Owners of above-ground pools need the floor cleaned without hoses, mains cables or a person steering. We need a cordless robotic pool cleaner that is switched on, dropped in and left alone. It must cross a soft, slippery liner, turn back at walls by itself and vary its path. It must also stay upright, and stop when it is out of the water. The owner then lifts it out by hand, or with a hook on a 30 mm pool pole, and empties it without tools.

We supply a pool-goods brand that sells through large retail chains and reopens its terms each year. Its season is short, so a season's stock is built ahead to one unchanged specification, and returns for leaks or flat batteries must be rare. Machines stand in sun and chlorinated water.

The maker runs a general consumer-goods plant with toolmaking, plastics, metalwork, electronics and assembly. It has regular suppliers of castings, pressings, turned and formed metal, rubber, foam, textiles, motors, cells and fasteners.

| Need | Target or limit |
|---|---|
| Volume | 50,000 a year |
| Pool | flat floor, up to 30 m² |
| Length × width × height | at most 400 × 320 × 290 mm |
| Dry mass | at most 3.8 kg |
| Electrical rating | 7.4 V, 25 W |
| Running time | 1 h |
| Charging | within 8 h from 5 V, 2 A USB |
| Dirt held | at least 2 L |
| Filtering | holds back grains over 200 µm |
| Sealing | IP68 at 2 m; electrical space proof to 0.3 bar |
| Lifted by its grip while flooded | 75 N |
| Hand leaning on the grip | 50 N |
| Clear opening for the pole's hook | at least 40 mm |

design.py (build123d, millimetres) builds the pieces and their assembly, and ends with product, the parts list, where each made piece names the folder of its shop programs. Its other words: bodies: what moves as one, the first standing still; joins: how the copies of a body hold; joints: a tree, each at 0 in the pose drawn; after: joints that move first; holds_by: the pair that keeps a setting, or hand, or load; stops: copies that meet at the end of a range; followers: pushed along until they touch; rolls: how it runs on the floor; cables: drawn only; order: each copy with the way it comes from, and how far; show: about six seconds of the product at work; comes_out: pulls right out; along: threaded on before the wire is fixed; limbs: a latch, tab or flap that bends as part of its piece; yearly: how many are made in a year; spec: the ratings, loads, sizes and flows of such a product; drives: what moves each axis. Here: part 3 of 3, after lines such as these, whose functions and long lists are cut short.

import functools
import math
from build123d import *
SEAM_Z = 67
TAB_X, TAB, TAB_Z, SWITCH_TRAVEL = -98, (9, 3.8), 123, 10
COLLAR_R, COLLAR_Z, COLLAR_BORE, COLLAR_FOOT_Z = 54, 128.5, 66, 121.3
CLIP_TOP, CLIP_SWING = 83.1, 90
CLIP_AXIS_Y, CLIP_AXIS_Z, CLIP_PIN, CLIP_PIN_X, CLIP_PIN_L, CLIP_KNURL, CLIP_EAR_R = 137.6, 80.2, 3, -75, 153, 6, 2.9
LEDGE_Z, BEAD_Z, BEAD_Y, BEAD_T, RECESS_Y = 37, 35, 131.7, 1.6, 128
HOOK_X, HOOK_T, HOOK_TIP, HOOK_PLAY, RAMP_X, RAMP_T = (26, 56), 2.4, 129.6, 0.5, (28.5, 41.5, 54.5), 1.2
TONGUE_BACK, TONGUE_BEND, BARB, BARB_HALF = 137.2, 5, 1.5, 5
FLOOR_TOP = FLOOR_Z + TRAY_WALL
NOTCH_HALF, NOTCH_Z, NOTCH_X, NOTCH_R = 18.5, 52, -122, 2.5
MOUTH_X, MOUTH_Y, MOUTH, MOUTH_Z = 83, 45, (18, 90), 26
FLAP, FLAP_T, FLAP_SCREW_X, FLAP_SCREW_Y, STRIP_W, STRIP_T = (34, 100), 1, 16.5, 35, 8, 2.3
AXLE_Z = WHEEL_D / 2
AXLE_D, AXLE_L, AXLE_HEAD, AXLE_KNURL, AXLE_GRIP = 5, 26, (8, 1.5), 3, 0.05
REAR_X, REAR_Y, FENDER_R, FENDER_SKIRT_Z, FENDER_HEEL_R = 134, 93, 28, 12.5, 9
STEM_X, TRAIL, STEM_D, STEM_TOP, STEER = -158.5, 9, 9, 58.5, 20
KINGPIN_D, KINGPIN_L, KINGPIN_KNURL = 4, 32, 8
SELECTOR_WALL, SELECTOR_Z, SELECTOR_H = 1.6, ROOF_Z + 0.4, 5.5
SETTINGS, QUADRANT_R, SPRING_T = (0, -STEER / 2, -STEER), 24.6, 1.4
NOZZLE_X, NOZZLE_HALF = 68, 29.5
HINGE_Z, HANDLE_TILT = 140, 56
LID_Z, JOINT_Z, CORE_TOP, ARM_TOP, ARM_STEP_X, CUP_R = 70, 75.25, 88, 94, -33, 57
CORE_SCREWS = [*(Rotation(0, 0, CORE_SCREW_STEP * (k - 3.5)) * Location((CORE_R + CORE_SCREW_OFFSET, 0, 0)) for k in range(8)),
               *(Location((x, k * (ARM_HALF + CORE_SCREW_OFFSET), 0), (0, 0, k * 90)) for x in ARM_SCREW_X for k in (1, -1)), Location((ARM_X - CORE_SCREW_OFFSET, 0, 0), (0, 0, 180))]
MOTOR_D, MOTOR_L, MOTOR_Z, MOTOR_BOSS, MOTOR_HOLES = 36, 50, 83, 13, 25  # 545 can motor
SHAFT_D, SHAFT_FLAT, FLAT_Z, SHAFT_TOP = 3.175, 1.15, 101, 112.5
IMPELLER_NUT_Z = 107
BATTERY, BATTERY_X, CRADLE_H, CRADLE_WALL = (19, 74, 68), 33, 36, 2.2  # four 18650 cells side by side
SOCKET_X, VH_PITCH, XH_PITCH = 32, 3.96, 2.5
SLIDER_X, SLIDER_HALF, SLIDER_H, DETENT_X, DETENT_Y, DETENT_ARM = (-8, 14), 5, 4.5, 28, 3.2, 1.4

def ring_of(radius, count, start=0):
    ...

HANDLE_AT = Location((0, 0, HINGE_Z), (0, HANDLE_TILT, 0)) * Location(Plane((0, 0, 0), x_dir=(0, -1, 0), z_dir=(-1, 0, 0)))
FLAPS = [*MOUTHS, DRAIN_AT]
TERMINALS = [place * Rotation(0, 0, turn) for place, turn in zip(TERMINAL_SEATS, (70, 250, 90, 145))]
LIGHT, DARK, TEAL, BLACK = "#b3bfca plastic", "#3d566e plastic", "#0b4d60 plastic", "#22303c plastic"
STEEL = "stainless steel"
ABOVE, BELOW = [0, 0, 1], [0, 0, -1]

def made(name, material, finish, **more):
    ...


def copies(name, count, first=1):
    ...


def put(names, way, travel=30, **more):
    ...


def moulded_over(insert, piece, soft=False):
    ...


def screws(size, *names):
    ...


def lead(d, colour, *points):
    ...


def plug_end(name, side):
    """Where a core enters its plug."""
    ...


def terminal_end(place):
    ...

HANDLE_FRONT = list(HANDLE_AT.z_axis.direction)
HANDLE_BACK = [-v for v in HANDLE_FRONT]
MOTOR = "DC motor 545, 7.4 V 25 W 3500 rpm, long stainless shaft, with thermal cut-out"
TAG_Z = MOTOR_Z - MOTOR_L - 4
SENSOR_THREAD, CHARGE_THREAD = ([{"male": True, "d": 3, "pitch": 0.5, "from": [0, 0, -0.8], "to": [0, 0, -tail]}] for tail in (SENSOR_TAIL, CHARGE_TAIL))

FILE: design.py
TONGUE_ROOT, FLAP_ROOT = 0.5 - HOOK_X[0], FLAP_SCREW_X - STRIP_W / 2 - 1.5
SPRING_R, SPRING_ROOT = QUADRANT_R - 0.4 - SPRING_T / 2, 11.5
SIDES = (("near", -1, 1), ("far", 1, 2))
HEADERS, PLUGS = ([f"{name} {half}-1" for name in ("Battery", "Motor", "Charge", "Signal")] for half in ("socket", "plug"))

product = {
    "name": "Cordless robotic pool cleaner with swivel jet head",
    "yearly": 50000,
    "pieces": {
        **made("Tray", "ASA", DARK), **made("Shell", "ASA", LIGHT), **made("Near surround", "ASA", TEAL), **made("Far surround", "ASA", TEAL), **made("Clip", "ASA", TEAL),
        **made("Clip pin", "stainless steel 316", STEEL), **made("Flap", "silicone", "#c9ced2 rubber"), **made("Flap strip", "ABS", BLACK), **made("Squeegee", "TPE", "#22303c rubber"),
        **made("Drain frame", "PP", BLACK), **made("Drain mesh", "fabric", "white fabric"),
        **made("Filter frame", "PP", BLACK), **made("Filter mesh", "fabric", "white fabric"),
        **made("Ballast plate", "mild steel S235", "zinc steel"), **made("Ballast cover", "ASA", DARK),
        **made("Fork", "acetal (POM)", BLACK), **made("Selector", "acetal (POM)", BLACK), **made("Kingpin", "stainless steel 316", STEEL),
        **made("Wheel", "PP", BLACK), **made("Tyre", "TPE", "#3d566e rubber"), **made("Axle", "stainless steel 316", "blackened steel"),
        **made("Head cover", "ASA", LIGHT), **made("Inner head", "ASA", TEAL), **made("Head base", "ASA", LIGHT),
        **made("Slip ring", "acetal (POM)", "white plastic"),
        **made("Handle", "PP", LIGHT), **made("Near leg cover", "PP", LIGHT), **made("Far leg cover", "PP", LIGHT),
        **made("Float", "foam", "white foam"), **made("Handle pin", "acetal (POM)", BLACK),
        **made("Shroud", "acetal (POM)", BLACK), **made("Impeller", "PP-GF30", BLACK),
        **made("Core housing", "PC-ABS", "white plastic"), **made("Core lid", "PC-ABS", "white plastic"), **made("Core gasket", "rubber EPDM", "black rubber"),
        **made("Motor plate", "aluminium 5052-H32", "aluminium"), **made("Board", "FR4", "green plastic"),
        **made("Sensor pin", "stainless steel 316", STEEL, threads=SENSOR_THREAD), **made("Charging pin", "brass C260", "nickel", threads=CHARGE_THREAD),
        **made("Light pipe", "PC", "clear"), **made("Slider", "acetal (POM)", TEAL), **made("Port cap", "silicone", "#e2662c rubber"),
        **made("Battery pad", "foam", "black foam"),
        "Motor": {"bought": MOTOR, "finish": "zinc steel", "material": "steel", "grams": 135,
                  "threads": [{"male": False, "d": 3, "pitch": 0.5, "from": [x, y, 0], "to": [x, y, -5]} for x, y in ring_of(MOTOR_HOLES / 2, 2, 90)]},
        "Motor rotor": {"bought": MOTOR, "finish": STEEL, "material": "stainless steel 316", "grams": 65,
                        "threads": [{"male": True, "d": 3, "pitch": 0.5, "from": [0, 0, IMPELLER_NUT_Z - 0.3 - MOTOR_Z], "to": [0, 0, SHAFT_TOP - MOTOR_Z]}]},
        "Battery": {"bought": "lithium-ion battery pack 2S2P 18650, 7.4 V 5.2 Ah, with protection board and thermistor", "finish": "blue plastic", "grams": 200},
        "Shaft seal": {"bought": "rotary shaft lip seal 3.175 x 9.5 x 3.2, FKM, spring-loaded", "finish": "brown rubber", "material": "rubber FKM"},
        "Pin seal": {"bought": "ORING 3x1", "finish": "black rubber", "material": "rubber EPDM"},
        "Magnet": {"bought": "hard ferrite disc magnet 6 x 3, Y30", "finish": "#3a3a3a plastic", "grams": 0.4},
        "Ring terminal": {"bought": "crimp ring terminal M3", "finish": "tin", "material": "copper"},
        "Battery socket": {"bought": "JST VH header, 3 pins, 10 A", "finish": "white plastic", "material": "PA6"},
        "Battery plug": {"bought": "JST VH plug, 3 pins, 10 A, keyed", "finish": "white plastic", "material": "PA6"},
        "Motor socket": {"bought": "JST VH header, 2 pins, 10 A", "finish": "white plastic", "material": "PA6"},
        "Motor plug": {"bought": "JST VH plug, 2 pins, 10 A, keyed", "finish": "white plastic", "material": "PA6"},
        "Charge socket": {"bought": "JST XH header, 2 pins, 3 A", "finish": "white plastic", "material": "PA6"},
        "Charge plug": {"bought": "JST XH plug, 2 pins, 3 A, keyed", "finish": "white plastic", "material": "PA6"},
        "Signal socket": {"bought": "JST PH header, 2 pins, 2 A", "finish": "white plastic", "material": "PA6"},
        "Signal plug": {"bought": "JST PH plug, 2 pins, 2 A, keyed", "finish": "white plastic", "material": "PA6"},
        **{name: {"bought": "ISO10511 M3", "finish": STEEL, "material": "stainless steel 316"} for name in ("Pin nut", "Impeller nut")},
        "Seal nut": {"bought": "ISO4032 M3", "finish": STEEL, "material": "stainless steel 316"},
        "Motor screw": {"bought": "ISO7045 M3x6"},  # bought with a locking patch on the thread
        **{f"{name} washer": {"bought": f"large washer ISO 7093 {size}", "finish": STEEL, "material": "stainless steel 316"} for name, size in (("Pivot", "M4"), ("Strap", "M3"))},
        **screws("2.9x9.5", "Flap screw", "Surround screw", "Head screw", "Shroud screw", "Plate screw", "Board screw", "Strap screw"),
        **screws("2.9x13", "Drain screw"), **screws("2.9x16", "Lid screw"), **screws("2.2x8", "Handle screw"), **screws("3.5x13", "Post screw", "Pivot screw"),
    },

    "bodies": {
        "tray": ["Tray-1"],
        "top": ["Shell-1", "Near surround-1", "Far surround-1", *copies("Surround screw", 6), *copies("Clip pin", 2), "Slip ring-1", "Shroud-1", *copies("Shroud screw", 3),
                "Core housing-1", *copies("Post screw", 4), *copies("Shaft seal", 2), "Motor-1", "Motor plate-1", *copies("Motor screw", 2), *copies("Plate screw", 4),
                "Board-1", *copies("Board screw", 4), *HEADERS, *PLUGS,
                *copies("Sensor pin", 2), *copies("Charging pin", 2), *copies("Pin seal", 4), *copies("Seal nut", 2), *copies("Ring terminal", 4), *copies("Pin nut", 4), "Light pipe-1",
                "Core lid-1", "Core gasket-1", *copies("Lid screw", len(CORE_SCREWS)), "Battery-1", "Battery pad-1", "Port cap-1", "Strap washer-1", "Strap screw-1"],
        "impeller": ["Motor rotor-1", "Impeller-1", "Impeller nut-1"],
        "head": ["Head cover-1", "Inner head-1", "Head base-1", *copies("Head screw", 4), "Pivot washer-1", "Pivot screw-1"],
        "handle": ["Handle-1", "Near leg cover-1", "Far leg cover-1", *copies("Float", 2), *copies("Handle screw", 4), *copies("Handle pin", 2)],
        "slider": ["Slider-1", "Magnet-1"],
        "fork": ["Fork-1", "Kingpin-1", "Axle-1"],
        "selector": ["Selector-1"],
        "nose wheel": ["Wheel-1", "Tyre-1"],
        **{f"{side} wheel": [f"Wheel-{n + 1}", f"Tyre-{n + 1}"] for side, _, n in SIDES},
        **{f"{side} clip": [f"Clip-{n}"] for side, _, n in SIDES},
    },
    "joins": [
        *([f"Tyre-{n}", f"Wheel-{n}", "overmould"] for n in (1, 2, 3)),
        *([f"Ballast cover-{n}", "Tray-1", "weld"] for n in (1, 2)),
        ["Kingpin-1", "Fork-1", "press"], ["Axle-1", "Fork-1", "press"], ["Axle-2", "Tray-1", "press"], ["Axle-3", "Tray-1", "press"],
        *([f"Clip pin-{n}", f"{side.title()} surround-1", "press"] for side, _, n in SIDES),
        ["Filter frame-1", "Filter mesh-1", "overmould"], ["Drain frame-1", "Drain mesh-1", "overmould"],
        ["Filter frame-1", "Tray-1", "rests"],  # with the clips shut, the shell's ribs also keep it down
        *([f"Squeegee-{n}", "Tray-1", "press"] for n in (1, 2)), *([f"Handle pin-{n}", "Handle-1", "snap"] for n in (1, 2)),
        *([f"Shaft seal-{n}", "Core housing-1", "press"] for n in (1, 2)),
        ["Battery pad-1", "Battery-1", "glue"], ["Light pipe-1", "Core housing-1", "glue"], ["Slider-1", "Magnet-1", "overmould"], ["Port cap-1", "Core lid-1", "press"],
        *([header, "Board-1", "solder"] for header in HEADERS),
        *([plug, header, "press"] for plug, header in zip(PLUGS, HEADERS)),  # contact springs and a latch hold them
    ],
    "joints": [
        {"name": "lift", "type": "slide", "on": "tray", "moves": "top", "at": [0, 0, SEAM_Z], "axis": ABOVE, "range": [0, 70], "comes_out": True, "holds_by": "hand",
         "after": {"near clip": CLIP_SWING, "far clip": CLIP_SWING}},
        {"name": "impeller", "type": "hinge", "on": "top", "moves": "impeller", "at": [0, 0, MOTOR_Z], "axis": ABOVE},
        {"name": "head", "type": "hinge", "on": "top", "moves": "head", "at": [0, 0, COLLAR_Z], "axis": ABOVE, "holds_by": "load"},
        {"name": "handle", "type": "hinge", "on": "top", "moves": "handle", "at": [0, 0, HINGE_Z], "axis": [0, 1, 0], "range": [-2 * HANDLE_TILT, 0], "holds_by": "load"},
        {"name": "switch", "type": "slide", "on": "top", "moves": "slider", "at": [TAB_X, 0, ARM_TOP + 2], "axis": [-1, 0, 0], "range": [0, SWITCH_TRAVEL],
         "holds_by": ["Slider-1", "Core housing-1"]},  # by the slider's two sprung teeth in notches of the guides
        {"name": "steering", "type": "hinge", "on": "tray", "moves": "fork", "at": [STEM_X, 0, NOTCH_Z], "axis": ABOVE, "range": [0, STEER], "holds_by": "load"},
        {"name": "selector", "type": "hinge", "on": "tray", "moves": "selector", "at": [STEM_X, 0, SELECTOR_Z], "axis": ABOVE, "range": [-STEER, 0], "holds_by": ["Selector-1", "Tray-1"]},
        {"name": "nose wheel", "type": "hinge", "on": "fork", "moves": "nose wheel", "at": [STEM_X + TRAIL, 0, AXLE_Z], "axis": [0, 1, 0]},
        *({"name": f"{side} wheel", "type": "hinge", "on": "tray", "moves": f"{side} wheel", "at": [REAR_X, k * REAR_Y, AXLE_Z], "axis": [0, 1, 0]} for side, k, _ in SIDES),
        *({"name": f"{side} clip", "type": "hinge", "on": "top", "moves": f"{side} clip", "at": [0, k * CLIP_AXIS_Y, CLIP_AXIS_Z], "axis": [k, 0, 0], "range": [0, CLIP_SWING],
           "after": {f"{side} tongue": TONGUE_BEND}, "holds_by": [f"Clip-{n}", "Tray-1"]} for side, k, n in SIDES),  # it catches when shut; open, a hand holds it
    ],
    "stops": [
        *({"joint": "handle", "at": at, "between": ["Handle-1", "Shell-1"]} for at in (0, -2 * HANDLE_TILT)),
        {"joint": "steering", "at": 0, "between": ["Fork-1", "Tray-1"]}, {"joint": "steering", "at": STEER, "between": ["Fork-1", "Selector-1"]},
        {"joint": "selector", "at": 0, "between": ["Selector-1", "Tray-1"]}, {"joint": "selector", "at": -STEER, "between": ["Selector-1", "Fork-1"]},
        *({"joint": "switch", "at": at, "between": ["Slider-1", "Core housing-1"]} for at in (0, SWITCH_TRAVEL)),
        *({"joint": f"{side} clip", "at": CLIP_SWING, "between": [f"Clip-{n}", f"{side.title()} surround-1"]} for side, _, n in SIDES),
        {"joint": "lift", "at": 0, "between": ["Shell-1", "Tray-1"]},
    ],
    "limbs": [
        *({"name": f"{side} tongue", "of": f"Clip-{n}", "box": [[TONGUE_ROOT, 125, BEAD_Z - 4], [BARB_HALF + 2, TONGUE_BACK + 0.5, LEDGE_Z]],
           "at": [k * TONGUE_ROOT, k * (HOOK_TIP + TONGUE_BACK) / 2, BEAD_Z - HOOK_PLAY - HOOK_T / 2], "axis": [0, k, 0], "range": [0, TONGUE_BEND]} for side, k, n in SIDES),
        *({"name": f"{side} detent", "of": "Slider-1", "box": [[SLIDER_X[1] + 0.3, min(0, 8 * k), -1], [DETENT_X + 3, max(0, 8 * k), 5]],
           "at": [TAB_X + SLIDER_X[1] + 0.3, k * (DETENT_Y + DETENT_ARM / 2), ARM_TOP + 2], "axis": [0, 0, -k], "range": [0, 7]} for side, k, _ in SIDES),
        {"name": "selector spring", "of": "Selector-1", "box": [[SPRING_R - 4.5, -5, SELECTOR_Z - 1], [QUADRANT_R + 2, SPRING_ROOT, SELECTOR_Z + SELECTOR_H + 1]],
         "at": [STEM_X + math.sqrt(SPRING_R ** 2 - SPRING_ROOT ** 2), SPRING_ROOT, SELECTOR_Z + SELECTOR_H / 2], "axis": BELOW, "range": [0, 8]},
        *({"name": name, "of": f"Flap-{n}", "box": [[-15, -55, -1], [FLAP_ROOT, 55, 2]], "at": list((place * Location((FLAP_ROOT, 0, FLAP_T / 2))).position),
           "axis": list(place.y_axis.direction), "range": [0, swing]} for n, place, name, swing in zip((1, 2, 3), FLAPS, ("front flap", "rear flap", "drain flap"), (60, 60, 20))),
    ],
    "followers": [
        # The flow turns the head on, not a spring or a weight
        {"joint": "head", "between": ["Head cover-1", "Handle-1"], "toward": 1, "runs_on": 180},
        *({"joint": f"{side} detent", "between": [f"{side} detent", "Core housing-1"], "toward": -1} for side, _, _ in SIDES),
        {"joint": "selector spring", "between": ["selector spring", "Tray-1"], "toward": -1},
    ],
    "rolls": {"along": [-1, 0, 0], "wheels": [["nose wheel", "Tyre-1"], ["near wheel", "Tyre-2"], ["far wheel", "Tyre-3"]]},
    "drives": [{"joint": "impeller", "by": ["Motor-1", "Motor rotor-1"], "rated": 0.05, "peak": 0.15, "speed": 21000}],
    # Rails: the pack gives 7.4 V, 3.1 A running and 9 A at the current limit, through J1 and a 10 A fuse; 5 V, 20 mA comes from a regulator behind the reed switch;
    # 5 V, 2 A from USB enters at the charging pins and J3, and is stepped up to 8.4 V, 1 A.
    # Motor: low-side MOSFET with shunt and freewheel diode, J2, red and black cores. Thermistor: the pack's yellow core, J1, to charger and controller; over 55 C the motor stops.
    # Water sensor: two pins, blue cores, J4. J3 is a JST XH and J4 a JST PH, so that their leads can't be swapped.
    # The slider's magnet works the reed switch; with it open the MOSFET is off. There is no brake, encoder or stop button.
    # Every three minutes the controller rests the motor until the handle has risen, so that the robot also reverses where it meets no wall.
    # The leads of battery and charging pins lie in loops, so that they can be plugged with the lid lowered.
    "cables": [
        *(lead(d, colour, ((BATTERY_X - BATTERY[0] / 2, 27, z), (-1, 0, 0)), ((4, 30 + side, z - 14), (-0.6, 0.2, -1)), ((-16, 34 + side, z - 38), (-1, -0.2, 0)),
               ((-38, 19 + side, z - 20), (-0.4, -0.6, 1)), plug_end("battery", side))
          for d, colour, side, z in ((2, "black", VH_PITCH, 72), (1.2, "yellow", 0, 68.5), (2, "red", -VH_PITCH, 65))),
        *(lead(2, colour, ((-2, k * 13.3, TAG_Z), (-1, 0, 0)), ((-21, k * 15, 38), (-0.6, 0, 1)), ((-38, k * 3 - 2.5, 50), (-1, -k * 0.4, 0.8)), plug_end("motor", k * VH_PITCH / 2)) for colour, k in (("black", -1), ("red", 1))),
        lead(1.2, "red", terminal_end(TERMINALS[2]), ((-20, -32, 29), (1, -0.5, 0.1)), ((2, -36, 40), ABOVE), ((-16, -35, 55), (-1, 0, 0)), ((-39, -19, 62), (-0.6, 0.7, 0.7)), plug_end("charge", -XH_PITCH / 2)),
        lead(1.2, "black", terminal_end(TERMINALS[3]), ((-44, -15, 28), (0.3, -1, 0)), ((-20, -36, 27), (1, -0.3, 0.1)), ((5, -39, 40), ABOVE), ((-16, -32, 58), (-1, 0.1, 0)),
             ((-38, -16, 63), (-0.6, 0.6, 0.7)), plug_end("charge", XH_PITCH / 2)),
        *(lead(1.2, "blue", terminal_end(place), ((x, 0, 84), BELOW), ((-105, y, 75.5), (1, 0, 0)), ((-55, y - 8, 75.5), (1, -0.2, 0)), ((-47, y - 12, 66), BELOW), ((-45, y - 18, 58), (0.5, -1, 0)), plug_end("sensor", side))
          for place, x, y, side in ((TERMINALS[0], -119.5, 1, 1), (TERMINALS[1], -128.5, -1, -1))),
    ],
    "order": [
        {"group": "drain screen", "steps": moulded_over("Drain mesh-1", "Drain frame-1")},
        *({"group": f"wheel {n}", "steps": moulded_over(f"Wheel-{n}", f"Tyre-{n}", soft=True)} for n in (1, 2, 3)),
        {"group": "castor", "steps": [{"put": ["Fork-1"]}, put("@wheel 1", BELOW, 50), put("Axle-1", [0, -1, 0])]},
        {"group": "filter", "steps": moulded_over("Filter mesh-1", "Filter frame-1")},
        {"group": "motor", "steps": [{"put": ["Motor-1", "Motor rotor-1"]}, put("Motor plate-1", ABOVE, 40), put(copies("Motor screw", 2), ABOVE)]},
        {"group": "board", "steps": [{"put": ["Board-1"]}, put(HEADERS, BELOW)]},
        {"group": "lid", "steps": [{"put": ["Core lid-1"]}, put(copies("Pin seal", 2, 3), BELOW), put(copies("Charging pin", 2), BELOW), put(copies("Seal nut", 2), ABOVE, 60),
                                   put(copies("Ring terminal", 2, 3), ABOVE, 60), put(copies("Pin nut", 2, 3), ABOVE, 60), put("Port cap-1", BELOW), put("Strap washer-1", BELOW), put("Strap screw-1", BELOW),
                                   put("Battery-1", ABOVE, 70), put("Battery pad-1", ABOVE), put("Core gasket-1", ABOVE)]},
        {"group": "slider", "steps": moulded_over("Magnet-1", "Slider-1")},
        {"group": "core", "steps": [{"put": ["Core housing-1"]}, put("Shaft seal-1", ABOVE), put("Shaft seal-2", ABOVE), put(copies("Pin seal", 2), ABOVE), put(copies("Sensor pin", 2), ABOVE),
                                    put(copies("Ring terminal", 2), BELOW), put(copies("Pin nut", 2), BELOW), put("Light pipe-1", ABOVE),
                                    put("@motor", BELOW, 50), put(copies("Plate screw", 4), BELOW), put("@board", BELOW), put(copies("Board screw", 4), BELOW),
                                    put(PLUGS, BELOW), put("@lid", BELOW, 80), put(copies("Lid screw", len(CORE_SCREWS)), BELOW),
                                    put("Impeller-1", ABOVE), put("Impeller nut-1", ABOVE), put("@slider", ABOVE)]},
        {"group": "head", "steps": [{"put": ["Head cover-1"]}, put("Inner head-1", BELOW, 40), put("Head base-1", BELOW), put(copies("Head screw", 4), BELOW)]},
        {"group": "handle", "steps": [{"put": ["Handle-1"]}, put(copies("Float", 2), HANDLE_FRONT), put(["Near leg cover-1", "Far leg cover-1"], HANDLE_FRONT),
                                      put(copies("Handle screw", 2), HANDLE_FRONT), put(copies("Handle screw", 2, 3), HANDLE_BACK)]},
        {"group": "top", "steps": [{"put": ["Shell-1"]},
                                   *(step for side, k, n in SIDES for step in (put(f"{side.title()} surround-1", [0, k, 0]), put(copies("Surround screw", 3, 3 * n - 2), [0, -k, 0], 15))),
                                   put("Slip ring-1", ABOVE), put("Shroud-1", BELOW, 60), put(copies("Shroud screw", 3), BELOW),
                                   put("@head", ABOVE), put("Pivot washer-1", BELOW), put("Pivot screw-1", BELOW), put("@core", BELOW, 70), put(copies("Post screw", 4), BELOW),
                                   put("@handle", ABOVE, 50, turn={"at": [0, 0, HINGE_Z], "axis": [0, 1, 0], "angle": -HANDLE_TILT}),
                                   *(put(f"Handle pin-{n}", [0, k, 0], 35) for _, k, n in SIDES)]},
        {"put": ["Tray-1"]},
        put(copies("Ballast plate", 2), ABOVE, 60), put(copies("Ballast cover", 2), ABOVE, 40),
        put(copies("Flap", 2), ABOVE, 50), put(copies("Flap strip", 2), ABOVE, 50), put(copies("Flap screw", 4), ABOVE),
        put("@drain screen", ABOVE, 60), put("Flap-3", BELOW), put("Flap strip-3", BELOW), put(copies("Drain screw", 2), BELOW), put(copies("Squeegee", 2), BELOW),
        put("@castor", BELOW, 70), put("Selector-1", ABOVE), put("Kingpin-1", ABOVE, KINGPIN_L + 5),
        *(step for _, k, n in SIDES for step in (put(f"@wheel {n + 1}", BELOW, 50), put(f"Axle-{n + 1}", [0, -k, 0], AXLE_L + 2))),
        put("@filter", ABOVE), put("@top", ABOVE, 70),
        *(put(f"Clip-{n}", [0, k, 0], turn={"at": [0, k * CLIP_AXIS_Y, CLIP_AXIS_Z], "axis": [k, 0, 0], "angle": 20}) for _, k, n in SIDES),
        put(copies("Clip pin", 2), [1, 0, 0], CLIP_PIN_L + 10),
    ],
    "show": [
        {"move": {"front flap": 45, "rear flap": 45, "impeller": 720}, "light": True, "seconds": 0.3},
        {"move": {"roll": 250, "impeller": 2880}, "seconds": 1, "steady": True},
        {"move": {"handle": -HANDLE_TILT, "steering": STEER, "impeller": 4320}, "seconds": 1},
        {"move": {"handle": -2 * HANDLE_TILT, "roll": 0, "impeller": 6480}, "seconds": 1.5},
        {"move": {"handle": 0, "steering": 0, "impeller": 8640}, "seconds": 1.5},
        {"move": {"switch": SWITCH_TRAVEL, "front flap": 0, "rear flap": 0}, "light": False, "seconds": 0.7},
    ],
    "spec": {"size": [350, None, None], "grams": 3400, "volts": 7.4, "watts": 25, "ip": 68, "run_hours": 1,
             # The flooded robot hangs from its handle; a hand leans on the handle at its stop; the core's leak test, which equals 3 m of water
             "loads": [{"on": "Handle-1", "newtons": 75, "way": list(HANDLE_AT.y_axis.direction)}, {"joint": "handle", "newtons": 50}, {"in": "Core housing-1", "bar": 0.3}],
             "flows": [{"of": "water", "bar": 0.04, "in": [-MOUTH_X, MOUTH_Y, FLOOR_TOP], "out": [NOZZLE_X - 4, 2.5, 145], "open": {"front flap": 45, "rear flap": 45}, "bore": 8}]},
}
